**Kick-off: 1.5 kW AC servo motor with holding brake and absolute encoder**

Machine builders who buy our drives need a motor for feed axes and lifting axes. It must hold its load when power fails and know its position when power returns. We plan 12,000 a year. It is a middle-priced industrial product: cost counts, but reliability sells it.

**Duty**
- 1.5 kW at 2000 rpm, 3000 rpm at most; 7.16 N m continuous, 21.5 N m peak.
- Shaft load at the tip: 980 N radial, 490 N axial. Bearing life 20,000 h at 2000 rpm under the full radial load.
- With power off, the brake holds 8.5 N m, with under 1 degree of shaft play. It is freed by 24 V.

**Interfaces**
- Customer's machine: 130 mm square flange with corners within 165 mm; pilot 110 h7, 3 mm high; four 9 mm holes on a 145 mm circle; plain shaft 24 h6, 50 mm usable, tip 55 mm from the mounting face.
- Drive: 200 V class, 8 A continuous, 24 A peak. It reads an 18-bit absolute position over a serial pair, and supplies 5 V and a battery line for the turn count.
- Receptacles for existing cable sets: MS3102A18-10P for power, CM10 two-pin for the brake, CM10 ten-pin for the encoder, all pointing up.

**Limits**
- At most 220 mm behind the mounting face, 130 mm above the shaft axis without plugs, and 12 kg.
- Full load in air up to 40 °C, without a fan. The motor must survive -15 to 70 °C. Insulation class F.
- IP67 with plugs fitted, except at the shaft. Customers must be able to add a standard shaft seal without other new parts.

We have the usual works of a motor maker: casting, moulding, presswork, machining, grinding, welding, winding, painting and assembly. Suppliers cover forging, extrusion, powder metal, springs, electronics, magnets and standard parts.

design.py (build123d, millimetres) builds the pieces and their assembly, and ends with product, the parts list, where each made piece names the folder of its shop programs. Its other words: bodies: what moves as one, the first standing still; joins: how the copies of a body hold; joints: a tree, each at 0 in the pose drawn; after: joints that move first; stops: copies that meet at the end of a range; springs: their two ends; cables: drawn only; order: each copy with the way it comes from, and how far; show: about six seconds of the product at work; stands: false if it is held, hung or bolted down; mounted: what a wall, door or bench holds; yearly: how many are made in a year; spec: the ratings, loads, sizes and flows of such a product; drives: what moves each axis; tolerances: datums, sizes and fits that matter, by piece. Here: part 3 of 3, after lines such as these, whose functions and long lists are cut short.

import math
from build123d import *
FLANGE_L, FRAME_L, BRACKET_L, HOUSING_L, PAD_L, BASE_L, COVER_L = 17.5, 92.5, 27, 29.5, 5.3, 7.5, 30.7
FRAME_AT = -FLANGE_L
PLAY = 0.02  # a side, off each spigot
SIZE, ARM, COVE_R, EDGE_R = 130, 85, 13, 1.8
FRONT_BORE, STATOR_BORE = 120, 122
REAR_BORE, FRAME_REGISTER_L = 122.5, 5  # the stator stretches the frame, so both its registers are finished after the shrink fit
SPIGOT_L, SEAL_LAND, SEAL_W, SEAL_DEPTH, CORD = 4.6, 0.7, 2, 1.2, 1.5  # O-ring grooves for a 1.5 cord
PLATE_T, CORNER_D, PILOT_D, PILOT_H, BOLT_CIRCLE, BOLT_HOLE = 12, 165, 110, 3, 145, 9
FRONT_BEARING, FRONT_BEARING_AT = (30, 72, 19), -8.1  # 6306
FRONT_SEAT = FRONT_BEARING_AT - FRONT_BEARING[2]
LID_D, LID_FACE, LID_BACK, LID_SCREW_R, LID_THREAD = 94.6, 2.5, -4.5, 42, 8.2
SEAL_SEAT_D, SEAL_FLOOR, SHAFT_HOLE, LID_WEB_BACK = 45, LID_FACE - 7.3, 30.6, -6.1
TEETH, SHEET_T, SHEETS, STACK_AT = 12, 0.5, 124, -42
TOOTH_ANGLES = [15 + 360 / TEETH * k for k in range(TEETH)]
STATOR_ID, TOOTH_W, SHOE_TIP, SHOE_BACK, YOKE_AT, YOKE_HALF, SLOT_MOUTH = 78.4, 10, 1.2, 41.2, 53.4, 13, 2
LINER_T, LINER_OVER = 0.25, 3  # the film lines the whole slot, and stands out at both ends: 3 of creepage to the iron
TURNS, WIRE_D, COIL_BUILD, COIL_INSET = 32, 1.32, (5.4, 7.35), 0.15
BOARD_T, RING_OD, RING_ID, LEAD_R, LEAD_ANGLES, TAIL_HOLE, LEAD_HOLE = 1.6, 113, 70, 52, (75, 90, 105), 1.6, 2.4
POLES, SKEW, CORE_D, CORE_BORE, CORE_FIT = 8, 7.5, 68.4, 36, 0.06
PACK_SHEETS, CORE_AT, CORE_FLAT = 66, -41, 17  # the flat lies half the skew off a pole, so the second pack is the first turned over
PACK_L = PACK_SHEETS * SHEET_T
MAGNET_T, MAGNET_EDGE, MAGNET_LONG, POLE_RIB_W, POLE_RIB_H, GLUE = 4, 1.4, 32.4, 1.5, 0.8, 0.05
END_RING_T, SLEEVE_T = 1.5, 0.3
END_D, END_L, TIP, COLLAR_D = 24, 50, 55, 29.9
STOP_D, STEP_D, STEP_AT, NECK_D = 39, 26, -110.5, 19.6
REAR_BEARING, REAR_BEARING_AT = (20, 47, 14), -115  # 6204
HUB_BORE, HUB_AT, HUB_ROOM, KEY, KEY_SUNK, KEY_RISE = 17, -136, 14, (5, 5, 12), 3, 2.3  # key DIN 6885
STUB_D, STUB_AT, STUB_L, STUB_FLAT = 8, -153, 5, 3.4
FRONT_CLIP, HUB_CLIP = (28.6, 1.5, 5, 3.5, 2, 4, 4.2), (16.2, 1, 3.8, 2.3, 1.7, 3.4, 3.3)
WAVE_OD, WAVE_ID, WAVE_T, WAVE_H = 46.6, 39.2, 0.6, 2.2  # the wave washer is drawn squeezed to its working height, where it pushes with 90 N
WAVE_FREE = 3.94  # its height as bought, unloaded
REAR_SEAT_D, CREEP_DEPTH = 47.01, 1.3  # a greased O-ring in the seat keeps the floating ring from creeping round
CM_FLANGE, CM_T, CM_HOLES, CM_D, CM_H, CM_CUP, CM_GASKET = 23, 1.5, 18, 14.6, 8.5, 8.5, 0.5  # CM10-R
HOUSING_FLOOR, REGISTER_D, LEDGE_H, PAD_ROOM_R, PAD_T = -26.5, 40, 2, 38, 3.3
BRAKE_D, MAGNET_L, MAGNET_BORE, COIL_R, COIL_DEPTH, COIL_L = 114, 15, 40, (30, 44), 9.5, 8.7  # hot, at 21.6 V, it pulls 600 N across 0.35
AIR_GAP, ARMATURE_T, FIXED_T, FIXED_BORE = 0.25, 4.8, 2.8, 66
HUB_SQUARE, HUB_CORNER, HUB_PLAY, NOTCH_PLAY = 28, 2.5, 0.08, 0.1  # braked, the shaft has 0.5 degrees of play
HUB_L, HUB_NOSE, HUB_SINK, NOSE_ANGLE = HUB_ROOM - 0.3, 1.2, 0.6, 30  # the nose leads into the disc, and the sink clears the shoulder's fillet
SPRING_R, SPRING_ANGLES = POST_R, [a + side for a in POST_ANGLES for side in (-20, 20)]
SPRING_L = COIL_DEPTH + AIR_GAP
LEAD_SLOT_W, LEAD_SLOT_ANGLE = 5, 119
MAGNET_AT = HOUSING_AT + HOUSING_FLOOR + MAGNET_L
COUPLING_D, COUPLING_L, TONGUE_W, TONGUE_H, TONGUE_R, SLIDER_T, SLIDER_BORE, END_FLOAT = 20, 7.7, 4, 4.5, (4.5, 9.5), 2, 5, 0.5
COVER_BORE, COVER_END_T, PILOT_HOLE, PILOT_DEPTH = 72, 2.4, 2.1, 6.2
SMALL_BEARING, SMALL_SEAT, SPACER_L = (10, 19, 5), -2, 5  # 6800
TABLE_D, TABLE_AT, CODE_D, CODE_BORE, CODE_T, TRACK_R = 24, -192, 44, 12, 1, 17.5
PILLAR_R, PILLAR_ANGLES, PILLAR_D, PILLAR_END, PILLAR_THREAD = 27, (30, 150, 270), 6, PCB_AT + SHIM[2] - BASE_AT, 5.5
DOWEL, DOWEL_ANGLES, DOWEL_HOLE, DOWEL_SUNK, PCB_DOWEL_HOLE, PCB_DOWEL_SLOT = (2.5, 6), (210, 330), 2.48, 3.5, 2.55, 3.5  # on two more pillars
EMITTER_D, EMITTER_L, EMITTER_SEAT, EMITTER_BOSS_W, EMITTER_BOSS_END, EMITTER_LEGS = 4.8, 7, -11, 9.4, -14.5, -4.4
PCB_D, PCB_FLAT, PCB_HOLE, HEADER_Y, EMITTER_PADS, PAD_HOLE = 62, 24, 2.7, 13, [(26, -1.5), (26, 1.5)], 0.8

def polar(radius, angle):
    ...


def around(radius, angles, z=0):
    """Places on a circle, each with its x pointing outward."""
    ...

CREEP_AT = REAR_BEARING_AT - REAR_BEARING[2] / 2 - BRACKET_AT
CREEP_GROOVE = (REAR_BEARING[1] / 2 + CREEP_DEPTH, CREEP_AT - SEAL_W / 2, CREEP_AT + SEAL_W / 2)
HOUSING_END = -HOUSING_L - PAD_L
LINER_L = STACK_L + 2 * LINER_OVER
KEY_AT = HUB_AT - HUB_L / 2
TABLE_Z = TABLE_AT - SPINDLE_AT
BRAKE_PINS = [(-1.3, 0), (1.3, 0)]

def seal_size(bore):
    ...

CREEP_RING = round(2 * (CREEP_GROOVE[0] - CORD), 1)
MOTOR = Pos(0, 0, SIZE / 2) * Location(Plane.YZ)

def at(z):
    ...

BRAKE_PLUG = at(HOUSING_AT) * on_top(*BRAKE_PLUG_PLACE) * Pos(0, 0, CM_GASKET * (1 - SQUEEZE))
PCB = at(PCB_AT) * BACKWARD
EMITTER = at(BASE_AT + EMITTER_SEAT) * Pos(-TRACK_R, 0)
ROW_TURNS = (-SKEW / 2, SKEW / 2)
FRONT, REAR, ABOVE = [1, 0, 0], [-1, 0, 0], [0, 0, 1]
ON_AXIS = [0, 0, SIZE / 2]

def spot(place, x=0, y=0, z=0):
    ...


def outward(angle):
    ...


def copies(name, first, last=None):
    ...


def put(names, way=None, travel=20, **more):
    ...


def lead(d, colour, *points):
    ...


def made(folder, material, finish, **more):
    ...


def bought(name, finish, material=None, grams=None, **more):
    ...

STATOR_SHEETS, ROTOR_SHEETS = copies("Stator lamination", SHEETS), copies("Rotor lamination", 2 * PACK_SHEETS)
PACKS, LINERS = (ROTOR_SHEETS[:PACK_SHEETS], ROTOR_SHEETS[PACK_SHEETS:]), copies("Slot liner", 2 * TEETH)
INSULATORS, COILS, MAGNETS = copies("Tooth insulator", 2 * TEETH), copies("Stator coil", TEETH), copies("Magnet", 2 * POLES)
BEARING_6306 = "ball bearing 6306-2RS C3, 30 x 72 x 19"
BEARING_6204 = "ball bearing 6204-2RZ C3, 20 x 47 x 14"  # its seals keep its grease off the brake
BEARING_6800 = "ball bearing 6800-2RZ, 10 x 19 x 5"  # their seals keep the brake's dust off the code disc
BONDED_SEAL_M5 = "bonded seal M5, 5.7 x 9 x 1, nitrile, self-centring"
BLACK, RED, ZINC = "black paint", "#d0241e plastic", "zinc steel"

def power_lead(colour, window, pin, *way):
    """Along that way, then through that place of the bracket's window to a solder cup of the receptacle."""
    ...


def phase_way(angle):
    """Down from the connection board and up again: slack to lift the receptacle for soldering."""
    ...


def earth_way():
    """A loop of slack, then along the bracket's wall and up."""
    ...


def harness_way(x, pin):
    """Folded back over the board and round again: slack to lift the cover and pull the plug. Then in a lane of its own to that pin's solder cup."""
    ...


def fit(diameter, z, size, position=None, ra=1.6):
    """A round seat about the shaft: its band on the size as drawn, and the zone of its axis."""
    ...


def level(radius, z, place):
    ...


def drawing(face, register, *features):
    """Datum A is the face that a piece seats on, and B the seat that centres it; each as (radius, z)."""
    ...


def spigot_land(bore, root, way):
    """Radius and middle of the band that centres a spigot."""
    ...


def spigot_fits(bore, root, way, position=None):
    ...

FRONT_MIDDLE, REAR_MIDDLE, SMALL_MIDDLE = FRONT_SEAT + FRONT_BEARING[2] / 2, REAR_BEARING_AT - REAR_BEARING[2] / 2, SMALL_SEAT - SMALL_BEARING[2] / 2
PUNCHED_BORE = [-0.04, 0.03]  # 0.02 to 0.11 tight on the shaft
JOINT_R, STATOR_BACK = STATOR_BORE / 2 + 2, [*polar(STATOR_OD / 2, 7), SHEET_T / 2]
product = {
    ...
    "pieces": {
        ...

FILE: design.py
        "Encoder base": made("encoder_base", "aluminium A380", "cast aluminium"),
        "Encoder cover": made("encoder_cover", "PBT-GF30 V0", "black plastic"),
        "Terminal box": made("terminal_box", "aluminium A380", BLACK),
        "Box gasket": made("box_gasket", "rubber NBR", "black rubber"),
        "Power cap": made("power_cap", "LDPE", RED, flexible=True),
        "Signal cap": made("signal_cap", "LDPE", RED, flexible=True),
        "Stator lamination": made("stator_lamination", "electrical steel M400-50A", "grey steel"),
        "Tooth insulator": made("tooth_insulator", "PPS-GF40", "#e6dcc0 plastic"),
        "Connection board": made("connection_board", "FR4", "green plastic"),
        "Shaft": made("shaft", "steel C45", "ground steel"),  # its collar is induction hardened to 55 HRC where an oil seal runs, and plunge ground
        "Rotor lamination": made("rotor_lamination", "electrical steel M400-50A", "grey steel"),
        "Balance ring": made("balance_ring", "stainless steel 304", "stainless steel"),
        "Rotor sleeve": made("rotor_sleeve", "stainless steel 304", "stainless steel"),
        "Brake body": made("brake_body", "sintered steel", "blackened steel"),  # soft iron powder
        "Brake armature": made("brake_armature", "mild steel S235", "blackened steel"),
        "Brake plate": made("brake_plate", "mild steel S235", "blackened steel"),
        "Brake disc": made("brake_disc", "stainless steel 430", "stainless steel"),
        "Brake lining": made("brake_lining", "bakelite", "#5a4632 plastic"),  # a phenolic friction compound for holding brakes, bought to a static friction of 0.3 at least on steel
        "Brake hub": made("brake_hub", "sintered steel", "grey steel"),
        "Brake spacer": made("brake_spacer", "sintered steel", "grey steel"),
        "Brake spring": made("brake_spring", "spring steel", "grey steel"),
        "Coupling hub": made("coupling_hub", "sintered steel", "grey steel"),
        "Coupling slider": made("coupling_slider", "PPS-GF40", "black plastic"),  # a bearing grade, with PTFE
        "Encoder shaft": made("encoder_shaft", "stainless steel 303", "stainless steel"),
        "Bearing spacer": made("bearing_spacer", "aluminium 6061-T6", "aluminium"),
        "Encoder board": made("encoder_board", "FR4", "green plastic"),
        "Stator coil": bought(f"enamelled copper winding wire {WIRE_D} mm, grade 2, class H, {TURNS} turns", "copper", "copper", 70),
        "Slot liner": bought(f"slot insulation tape NMN {LINER_T} x {LINER_L:g}, aramid paper on polyester film, class F", "white plastic", "aramid paper laminate", 0.7,
                             flexible=True),  # the inserting machine creases it and cuts it from the reel
        "Brake coil": bought("enamelled copper winding wire 0.355 mm, 700 turns: brake coil 24 V 20 W, for 8.5 N m", "copper", "copper", 150),
        "Potting": bought("epoxy potting resin, class F", "black plastic", "epoxy resin", 3),
        "Magnet": bought(f"NdFeB N42UH arc magnet 26 x {MAGNET_T} x {MAGNET_LONG}, nickel plated", "nickel", "NdFeB", 19.5),
        "Counter magnet": bought("NdFeB N42SH disc magnet 6 x 2, magnetised across, nickel plated", "nickel", "NdFeB", 0.4),
        "Front bearing inner ring": bought(BEARING_6306, "bright steel", "bearing steel 100Cr6", 105),
        "Front bearing outer ring": bought(BEARING_6306, "bright steel", "bearing steel 100Cr6", 245),
        "Rear bearing inner ring": bought(BEARING_6204, "bright steel", "bearing steel 100Cr6"),
        "Rear bearing outer ring": bought(BEARING_6204, "bright steel", "bearing steel 100Cr6"),
        "Encoder bearing inner ring": bought(BEARING_6800, "bright steel", "bearing steel 100Cr6"),
        "Encoder bearing outer ring": bought(BEARING_6800, "bright steel", "bearing steel 100Cr6"),
        "Bearing circlip": bought("shaft circlip DIN 471 30 x 1.5, groove 28.6 x 1.6", "blackened spring steel", "spring steel", 3.2, flexible=True),
        "Hub circlip": bought("shaft circlip DIN 471 17 x 1, groove 16.2 x 1.1", "blackened spring steel", "spring steel", 0.8, flexible=True),
        "Wave washer": bought(f"wave spring washer for bearing 6204, 46.6 x 39.2 x 0.6, 90 N at working height {WAVE_H}, free height {WAVE_FREE}", "bright steel", "spring steel", 2.3, flexible=True),
        "Hub key": bought("parallel key DIN6885 A 5 x 5 x 12, steel C45", "bright steel", "steel C45", 2.1),
        "Board dowel": bought("ISO2338 2.5x6", "bright steel"),
        **{name: bought("shim ring 3 x 6 x 0.5, steel, DIN 988", "steel", "steel strip, cold rolled", 0.08) for name in ("Brake shim", "Board shim")},
        "Bonded seal ring": bought(BONDED_SEAL_M5, ZINC, ZINC, 0.21),
        "Bonded seal lip": bought(BONDED_SEAL_M5, "black rubber", "rubber NBR", 0.015),
        "Earth lug": bought("bare ring terminal 2.5 mm2, M4", "tin", "copper, tinned", 1.2),
        "Power receptacle": bought("circular connector MS3102A18-10P, 4 pins, 500 V, 23 A", "#26282a paint", "aluminium", 28),
        "Brake receptacle": bought("circular connector CM10-R2P, 2 pins, 200 V, 10 A", "nickel", "zinc", 10),
        "Encoder receptacle": bought("circular connector CM10-R10P, 10 pins, 200 V, 3 A", "nickel", "zinc", 10),
        "Power gasket": bought("flange gasket for MS3102 shell 18, 0.8 thick", "black rubber", "rubber NBR", 0.5),
        "Signal gasket": bought("flange gasket for CM10-R, 0.5 thick", "black rubber", "rubber NBR", 0.2),
        "Code disc": bought("chrome-on-glass code disc 44 x 12 x 1, three nonius tracks, for an 18 bit absolute encoder", "clear", "glass", 3.5),
        "Mask": bought("chrome-on-glass reticle 4.6 x 4.6 x 0.5", "clear", "glass", 0.03),
        "Photo sensor": bought("phased photodiode array iC-PN3924 for a nonius encoder, optoQFN32, 5 V", "black plastic", "epoxy", 0.06),
        "Emitter": bought("infrared emitter 850 nm with collimating lens, 50 mA", "nickel", "steel", 0.4),
        "Board header": bought("JST GH side-entry header SM06B-GHS-TB, 6 pins, 1 A", "white plastic", "PA6", 0.2),
        "Harness plug": bought("JST GH plug GHR-06V-S, 6 pins, 1 A", "white plastic", "PA6", 0.15),
        **{name: bought(f"ORING {seal_size(bore)}x{CORD}", "black rubber", "rubber NBR")
           for name, bore in (("Flange O-ring", FRONT_BORE), ("Frame O-ring", REAR_BORE), ("Bracket O-ring", STATOR_BORE), ("Base O-ring", REGISTER_D), ("Cover O-ring", COVER_BORE))},
        "Bearing O-ring": bought(f"ORING {CREEP_RING}x{CORD}", "black rubber", "rubber NBR"),
        "Spring washer M5": bought("spring lock washer M5, DIN 7980, square section, 5.1 x 8.8 x 1.6", ZINC, ZINC, 0.42),
        "Spring washer M4": bought("spring lock washer M4, DIN 7980, square section, 4.1 x 7 x 1.2", ZINC, ZINC, 0.19),
        "Spring washer M3": bought("spring lock washer M3, DIN 7980, square section, 3.1 x 5.6 x 1", ZINC, ZINC, 0.1),
        "Small spring washer": bought("spring lock washer M2.5, DIN 127 B, 2.6 x 5.1 x 0.6", ZINC, ZINC, 0.05),
        "Flat washer": bought("ISO7089 M3", ZINC),
        **{name: bought(size, ZINC) for name, size in (
            ("Flange screw", "ISO4762 M5x20"), ("Bracket screw", "ISO4762 M5x40"), ("Tie screw", "ISO4762 M5x70"), ("Brake screw, thread lock", "ISO4762 M5x12"),
            ("Bearing cover screw, thread lock", "ISO4762 M4x10"), ("Encoder screw, thread lock", "ISO4762 M4x12"), ("Box screw", "ISO4762 M3x10"), ("Cover screw", "ISO7045 M3x12"),
            ("Small screw", "ISO7045 M2.5x6"), ("Board screw, thread lock", "ISO7045 M2.5x6"),
            ("Tapping screw", "TAPPING 2.5x8"), ("Earth screw", "ISO7045 M4x8"), ("Plate screw, thread lock", "ISO10642 M3x20"))},
    },
    "bodies": {
        "stator": ["Front flange-1"],
        # the brake's disc floats along its hub, and the coupling's slider across its two hubs
        "rotor": ["Shaft-1", *ROTOR_SHEETS, *MAGNETS, *copies("Balance ring", 2), "Rotor sleeve-1", "Front bearing inner ring-1", "Rear bearing inner ring-1", "Bearing circlip-1",
                  "Hub key-1", "Brake hub-1", "Hub circlip-1", "Brake disc-1", *copies("Brake lining", 2), *copies("Coupling hub", 2), "Coupling slider-1",
                  "Encoder shaft-1", *copies("Encoder bearing inner ring", 2), "Code disc-1", "Counter magnet-1"],
        "armature": ["Brake armature-1"],
    },
    "joins": [
        *[[sheet, "Frame-1", "press"] for sheet in STATOR_SHEETS],  # shrunk in, with the frame at 170 C
        *[[a, b, "weld"] for pack in (STATOR_SHEETS, *PACKS) for a, b in zip(pack, pack[1:])],  # laser seams down the stator's notches and the rotor's ribs
        *[[insulator, STATOR_SHEETS[0 if k < TEETH else -1], "glue"] for k, insulator in enumerate(INSULATORS)],  # impregnating varnish
        *[[liner, STATOR_SHEETS[SHEETS // 2], "glue"] for liner in LINERS],  # to all sheets under it
        *[[COILS[k % TEETH], insulator, "linked"] for k, insulator in enumerate(INSULATORS)],
        *[[coil, "Connection board-1", "solder"] for coil in COILS],
        *[[part, "Shaft-1", "press"] for part in (*ROTOR_SHEETS, *copies("Balance ring", 2), "Front bearing inner ring-1", "Rear bearing inner ring-1")],
        *[[magnet, PACKS[k // POLES][PACK_SHEETS // 2], "glue"] for k, magnet in enumerate(MAGNETS)],  # each to all sheets under it
        *[["Rotor sleeve-1", end, "glue"] for end in copies("Balance ring", 2)],
        ["Front bearing outer ring-1", "Front flange-1", "press"],
        ["Hub key-1", "Shaft-1", "press"], ["Brake hub-1", "Shaft-1", "glue"],  # retaining compound takes up the play at the key
        *[[lining, "Brake disc-1", "glue"] for lining in copies("Brake lining", 2)],
        ["Brake coil-1", "Potting-1", "glue"], ["Potting-1", "Brake body-1", "glue"],
        ["Coupling hub-1", "Shaft-1", "glue"], ["Coupling hub-2", "Encoder shaft-1", "glue"],  # retaining compound, on a flat
        *[[inner, "Encoder shaft-1", "glue"] for inner in copies("Encoder bearing inner ring", 2)],  # bonded under a preload
        *[[outer, "Encoder base-1", "glue"] for outer in copies("Encoder bearing outer ring", 2)],
        ["Code disc-1", "Encoder shaft-1", "glue"], ["Emitter-1", "Encoder base-1", "glue"], ["Mask-1", "Photo sensor-1", "glue"],
        ["Counter magnet-1", "Encoder shaft-1", "glue"], *[[dowel, "Encoder base-1", "press"] for dowel in copies("Board dowel", 2)],
        ["Photo sensor-1", "Encoder board-1", "solder"], ["Board header-1", "Encoder board-1", "solder"],
        ["Harness plug-1", "Board header-1", "press"],  # it latches
        ["Power cap-1", "Power receptacle-1", "press"], ["Signal cap-1", "Brake receptacle-1", "press"], ["Signal cap-2", "Encoder receptacle-1", "press"],
    ],
    "joints": [
        {"name": "brake", "type": "slide", "on": "stator", "moves": "armature", "at": spot(at(MAGNET_AT)), "axis": REAR, "range": [0, AIR_GAP]},
        {"name": "shaft", "type": "hinge", "on": "stator", "moves": "rotor", "at": ON_AXIS, "axis": FRONT, "after": {"brake": AIR_GAP}},
    ],

    "stops": [{"joint": "brake", "at": 0, "between": ["Brake armature-1", "Brake lining-1"]}, {"joint": "brake", "at": AIR_GAP, "between": ["Brake armature-1", "Brake body-1"]}],
    "springs": [{"copy": f"Brake spring-{k + 1}", "from": ["stator", spot(MOTOR * p)], "to": ["armature", spot(MOTOR * p, z=SPRING_L)]}
                for k, p in enumerate(around(SPRING_R, SPRING_ANGLES, MAGNET_AT - COIL_DEPTH))],
    # all twelve coils drive the magnets under the sleeve; the brake's coil pulls its armature, which is no axis
    "drives": [{"joint": "shaft", "by": ["Stator coil-1", "Rotor sleeve-1"], "rated": 7.16, "peak": 21.5, "speed": 18000, "brake": True}],
    # Supplies, all from the separate drive, which also holds the stop circuit: it cuts the phases, and its relay drops the brake.
    #   Motor: 3 x 128 V, 8 A, 24 A peak; power receptacle A (U, red), B (V, white), C (W, black) -> three leads of 2 mm2 -> connection board -> four coils in series a phase -> star.
    #   Earth: power receptacle D -> 2 mm2 -> lug and screw of its own in the rear bracket.
    #   Brake: 24 V, 0.85 A; brake receptacle 1, 2 -> two leads of 0.3 mm2 -> brake coil.
    #   Encoder: 5 V, 0.15 A, and a 3.6 V battery for the turn count; encoder receptacle -> six-wire harness -> encoder board -> two leads -> emitter, regulated, 23 mA at most.
    #   Encoder receptacle: 8 5 V (red), 5 ground (black), 1 and 2 serial pair (blue, white), 4 battery (orange), 10 shield (green).
    "cables": [
        *[power_lead(colour, window, pin, *phase_way(angle))
          for colour, angle, window, pin in zip(("black", "white", "red"), LEAD_ANGLES, ((5, -2), (0, -3), (-7, 1)), "CBA")],
        power_lead("green", (3, 2), "D", *earth_way()),
        # the brake's leads are cut 20 longer for soldering, and twisted into the hole of the boss
        *[lead(1.2, "yellow", (spot(at(MAGNET_AT - 3.5 + x), *polar(COIL_R[1], LEAD_SLOT_ANGLE)), outward(LEAD_SLOT_ANGLE)),
               (spot(at(MAGNET_AT - 3.5 + x), *polar(BRAKE_D / 2 - 2, LEAD_SLOT_ANGLE)), outward(LEAD_SLOT_ANGLE)), (spot(BRAKE_PLUG, x, y, -CM_CUP), ABOVE)) for x, y in BRAKE_PINS],
        *[lead(0.8, colour, *harness_way(1.25 * (2.5 - k), pin))
          for k, (colour, pin) in enumerate(zip(("red", "black", "blue", "white", "orange", "green"), (8, 5, 1, 2, 4, 10)))],
        *[lead(0.7, colour, (spot(EMITTER, -EMITTER_D / 2 - 1, y / 2, EMITTER_LEGS), [0, -1, 0]), (spot(PCB, x, y), REAR)) for colour, (x, y) in zip(("black", "red"), EMITTER_PADS)],
    ],
    "order": [
        put("Frame-1"),
        # The welded stack is opened flat at its hinges, lined, capped and wound with a flyer; it is rolled up on a mandrel, welded at its one open joint,
        # soldered to the board, and dipped in varnish and baked. It is drawn closed throughout
        {"group": "wound stator", "steps": [
            put(STATOR_SHEETS[0]), *[put(sheet, REAR, 5) for sheet in STATOR_SHEETS[1:]], put(LINERS[:TEETH], REAR, 75), put(LINERS[TEETH:], REAR, 75),
            put(INSULATORS[:TEETH], FRONT, 20), put(INSULATORS[TEETH:], REAR, 20), put(COILS, in_place="wound"), put("Connection board-1", REAR, 10)]},
        # once it has cooled, the frame's registers and joint faces are turned on a mandrel in the stator's bore; it is drawn finished throughout
        put("@wound stator", REAR, 90),
        # each pack is stacked on a mandrel with the shaft's flat, and welded
        *[{"group": f"pack {k + 1}", "steps": [put(pack[0]), *[put(sheet, REAR, 5) for sheet in pack[1:]]]} for k, pack in enumerate(PACKS)],
        {"group": "rotor", "steps": [
            put("Shaft-1"), *[put(part, REAR, 125) for part in ("Balance ring-1", "@pack 1", "@pack 2")],
            *[put(magnet, outward(ROW_TURNS[k // POLES] + 360 / POLES * k), 10) for k, magnet in enumerate(MAGNETS)],
            put("Balance ring-2", REAR, 60), put("Rotor sleeve-1", REAR, 125), put(["Rear bearing inner ring-1", "Rear bearing outer ring-1"], REAR, 50)]},
        {"group": "front end", "steps": [
            put("Front flange-1"), put("Flange O-ring-1", REAR), put(["Front bearing inner ring-1", "Front bearing outer ring-1"], FRONT, 35), put("@rotor", REAR, 90),
            put("Bearing circlip-1", FRONT, 65), put("Bearing cover-1", FRONT, 65), put(copies("Bearing cover screw, thread lock", 4), FRONT)]},  # the cover is bedded in a bead of sealant, inside its screws
        put("@front end", FRONT, 150), put(copies("Spring washer M5", 4), FRONT), put(copies("Flange screw", 4), FRONT, 30),
        {"group": "bracket", "steps": [
            put("Rear bracket-1"), put("Frame O-ring-1", FRONT), put("Bracket O-ring-1", REAR), put("Wave washer-1", FRONT, 30), put("Bearing O-ring-1", FRONT),
            put("Earth lug-1", FRONT, 30), put("Spring washer M4-1", FRONT, 30), put("Earth screw-1", FRONT, 30)]},
        put("@bracket", REAR, 60), put(copies("Spring washer M5", 5, 6), REAR), put(copies("Bracket screw", 2), REAR, 45),
        put("Hub key-1", ABOVE, 10), put("Brake hub-1", REAR, 25), put("Hub circlip-1", REAR), put("Coupling hub-1", REAR),
        {"group": "lined disc", "steps": [put("Brake disc-1"), put("Brake lining-1", REAR), put("Brake lining-2", FRONT)]},
        # the disc is clamped on a square mandrel that centres it in the body's bore
        {"group": "brake unit", "steps": [
            put("Brake body-1"), put("Brake coil-1", FRONT), put("Potting-1", in_place="poured"), put(copies("Brake spring", 6), FRONT), put(copies("Brake spacer", 3), FRONT),
            put("Brake armature-1", FRONT), put("@lined disc", FRONT), put(copies("Brake shim", 3), FRONT), put("Brake plate-1", FRONT), put(copies("Plate screw, thread lock", 3), FRONT, 25)]},
        {"group": "housed brake", "steps": [
            put("Brake housing-1"), put("@brake unit", FRONT, 35),
            *[put([f"Bonded seal ring-{k}", f"Bonded seal lip-{k}"], REAR) for k in (1, 2, 3)], put(copies("Brake screw, thread lock", 3), REAR)]},
        # with 24 V on its leads, so that the disc floats, and the shaft turned until the hub's nose finds it
        put("@housed brake", REAR, 40), put(copies("Spring washer M5", 7, 10), REAR), put(copies("Tie screw", 4), REAR, 75),
        # the sensor is placed within 0.05 of the dowel holes, and the mask is set on its marks under a microscope
        {"group": "read head", "steps": [put("Encoder board-1"), put("Photo sensor-1", FRONT), put("Mask-1", FRONT), put("Board header-1", REAR)]},
        # The disc is centred by its tracks within 0.003, turning in its own bearings, and fixed with light-cured glue. Its height is measured, and shims are picked
        # for a gap of 0.5 within 0.1. The closed encoder is run against a master, and its offsets, gains and track phases are stored on the board.
        {"group": "encoder", "steps": [
            put("Encoder base-1"), put("Base O-ring-1", FRONT), put("Cover O-ring-1", REAR, 25),
            put(["Encoder bearing inner ring-1", "Encoder bearing outer ring-1"], REAR, 25), put("Bearing spacer-1", REAR), put(["Encoder bearing inner ring-2", "Encoder bearing outer ring-2"], REAR),
            put("Emitter-1", REAR), put("Encoder shaft-1", REAR, 35), put("Coupling hub-2", FRONT), put("Counter magnet-1", REAR), put("Code disc-1", REAR),
            put(copies("Board dowel", 2), REAR), put(copies("Board shim", 3), REAR), put("@read head", REAR), put(copies("Board screw, thread lock", 3), REAR)]},
        put("Coupling slider-1", REAR), put("@encoder", REAR), put(copies("Encoder screw, thread lock", 4), REAR, 30),
        put("Harness plug-1", ABOVE, 10), put("Encoder cover-1", REAR, 35),
        put(copies("Flat washer", 4), REAR, 30), put(copies("Spring washer M3", 9, 12), REAR, 30), put(copies("Cover screw", 4), REAR, 40),
        put(["Box gasket-1", *copies("Signal gasket", 2)], ABOVE), put(["Terminal box-1", "Brake receptacle-1", "Encoder receptacle-1"], ABOVE), put("Power gasket-1", ABOVE), put("Power receptacle-1", ABOVE),
        put([*copies("Spring washer M3", 8), *copies("Small spring washer", 8)], ABOVE, 45),
        put([*copies("Box screw", 8), *copies("Small screw", 4), *copies("Tapping screw", 4)], ABOVE, 50),
        put(["Power cap-1", *copies("Signal cap", 2)], ABOVE),
    ],
    "show": [{"move": {"brake": AIR_GAP}, "seconds": 0.5}, {"move": {"shaft": 1080}, "seconds": 2.5}, {"move": {"shaft": 630}, "seconds": 1.3},
             {"move": {"shaft": 720}, "seconds": 1.2}, {"move": {"brake": 0}, "seconds": 0.5}],
    "tolerances": {
        "Shaft": drawing((STOP_D / 2 - 1, FRONT_SEAT), (FRONT_BEARING[0] / 2, FRONT_MIDDLE), fit(END_D, TIP - END_L / 2, "h6", 0.02, 0.8),
                         fit(COLLAR_D, (LID_FACE + SEAL_FLOOR) / 2, [-0.03, 0.02], ra=0.4),  # the oil seal's running face
                         fit(FRONT_BEARING[0], FRONT_MIDDLE, [-0.008, 0.001], ra=0.4), fit(REAR_BEARING[0], REAR_MIDDLE, [-0.008, 0.001], 0.01, 0.4),  # k5
                         fit(CORE_BORE + CORE_FIT, CORE_AT - PACK_L, "js6", 0.02, 0.8), fit(HUB_BORE - PLAY, KEY_AT, "h7", 0.04), fit(STUB_D - PLAY, STUB_AT - STUB_L / 2, "h7", 0.04),
                         level(HUB_BORE / 2 + 0.6, HUB_AT, 0.05), level(HUB_CLIP[0] / 2 + 0.2, HUB_AT - HUB_ROOM, 0.05)),
        "Front flange": drawing((PILOT_D / 2 + 5, 0), (PILOT_D / 2, PILOT_H / 2), fit(PILOT_D, PILOT_H / 2, [PLAY - 0.035, PLAY]),  # 110 h7
                                fit(FRONT_BEARING[1], FRONT_MIDDLE, [-0.03, 0], 0.03, 0.8), *spigot_fits(FRONT_BORE, -FLANGE_L, -1, 0.03)),  # 72 M7
        "Bearing cover": drawing((FRONT_BEARING[1] / 2 - 2, FRONT_BEARING_AT), (FRONT_BEARING[1] / 2 - 0.05, FRONT_BEARING_AT + 2), fit(SEAL_SEAT_D, 0, "H8", 0.05)),
        "Frame": drawing((JOINT_R, 0), (FRONT_BORE / 2, -SPIGOT_L), fit(FRONT_BORE, -SPIGOT_L, "H6"), fit(STATOR_BORE, -FRAME_L / 2, "H6", 0.025),
                         fit(REAR_BORE, SPIGOT_L / 2 - FRAME_L, "H6", 0.03), level(FRONT_BORE / 2 + 0.5, STACK_AT - FRAME_AT, 0.1), level(JOINT_R, -FRAME_L, 0.05)),
        "Rear bracket": drawing((JOINT_R, 0), spigot_land(REAR_BORE, 0, 1), *spigot_fits(REAR_BORE, 0, 1), *spigot_fits(STATOR_BORE, -BRACKET_L, -1, 0.03),
                                *[fit(REAR_SEAT_D, CREEP_AT + side, [-0.01, 0.006], 0.02, 0.8) for side in (-4, 4)],  # 47 H6
                                fit(2 * CREEP_GROOVE[0], CREEP_AT, "H9"), level(JOINT_R, -BRACKET_L, 0.05)),
        "Brake housing": drawing((JOINT_R, 0), (STATOR_BORE / 2, -SPIGOT_L / 2), fit(STATOR_BORE, -SPIGOT_L / 2, "H6"), fit(BRAKE_D + 4 * PLAY, HOUSING_FLOOR + LEDGE_H / 2, "H8", 0.03),
                                 fit(REGISTER_D, HOUSING_END + PAD_T, "H6", 0.03), level(REGISTER_D / 2 + 5, HOUSING_END, 0.05)),
        "Encoder base": drawing((REGISTER_D / 2 + 5, 0), spigot_land(REGISTER_D, 0, 1), *spigot_fits(REGISTER_D, 0, 1), fit(SMALL_BEARING[1] + PLAY, SMALL_MIDDLE, "JS6", 0.03, 0.8),
                                *[{"at": [*polar(PILLAR_R, a), PILLAR_END + 2], "size": "H7", "position": 0.05} for a in DOWEL_ANGLES], spigot_fits(COVER_BORE, -BASE_L, -1)[1]),
        "Encoder cover": {"general": "ISO 20457 TG6", "datums": [[COVER_BORE / 2 + 2, 0, 0], [COVER_BORE / 2, 0, -SPIGOT_L / 2]],
                          "features": [{"at": [COVER_BORE / 2, 0, -SPIGOT_L / 2], "size": "JS12"}]},  # its O-ring seals here
        "Encoder shaft": drawing((TABLE_D / 2 - 2, TABLE_Z), (SMALL_BEARING[0] / 2, -10), fit(SMALL_BEARING[0] - PLAY, -10, "js5", ra=0.4), fit(STUB_D - PLAY, STUB_L / 2, "h7", 0.02)),
        "Stator lamination": {"general": "ISO 2768-fK", "datums": [[*polar((SHOE_BACK + YOKE_AT) / 2, TOOTH_ANGLES[0]), 0], STATOR_BACK], "features": [{"at": STATOR_BACK, "size": [-0.035, 0.075]}]},
        "Rotor lamination": drawing((CORE_D / 2 - 5, 0), (CORE_BORE / 2, SHEET_T / 2), fit(CORE_BORE, SHEET_T / 2, PUNCHED_BORE)),
        "Balance ring": drawing((CORE_D / 2, 0), (CORE_BORE / 2, END_RING_T / 2), fit(CORE_BORE, END_RING_T / 2, PUNCHED_BORE)),
        "Brake hub": drawing((HUB_BORE / 2 + 2, 0), (HUB_BORE / 2, -HUB_L / 2), fit(HUB_BORE, -HUB_L / 2, "H7"),
                             *[{"at": [*polar(HUB_SQUARE / 2, a), -HUB_L / 2], "place": 0.01} for a in range(0, 360, 90)]),
        "Coupling hub": drawing((STUB_D, 0), (STUB_D / 2, -1.5), *[{"at": [STUB_D, side * TONGUE_W / 2, TONGUE_H / 2 - COUPLING_L], "place": 0.005} for side in (-1, 1)]),
    },
    "stands": False,
    "mounted": ["Front flange-1"],
    "spec": {
        "size": [265, SIZE, None], "grams": 10700, "volts": 200, "watts": 1500, "rpm": 3000, "celsius": [-15, 70], "ambient": 40,
        "ip": 67,  # with its plugs on, and but for the shaft's passage
        "mates": [["Front flange-1", f"PCD {BOLT_CIRCLE}"]],
        "loads": [{"on": "Shaft-1", "newtons": 980, "way": [0, 0, -1], "at": spot(at(TIP))}, {"on": "Shaft-1", "newtons": 490, "way": REAR, "at": spot(at(TIP))},
                  {"joint": "shaft", "newton_metres": 21.5}],
    },
}
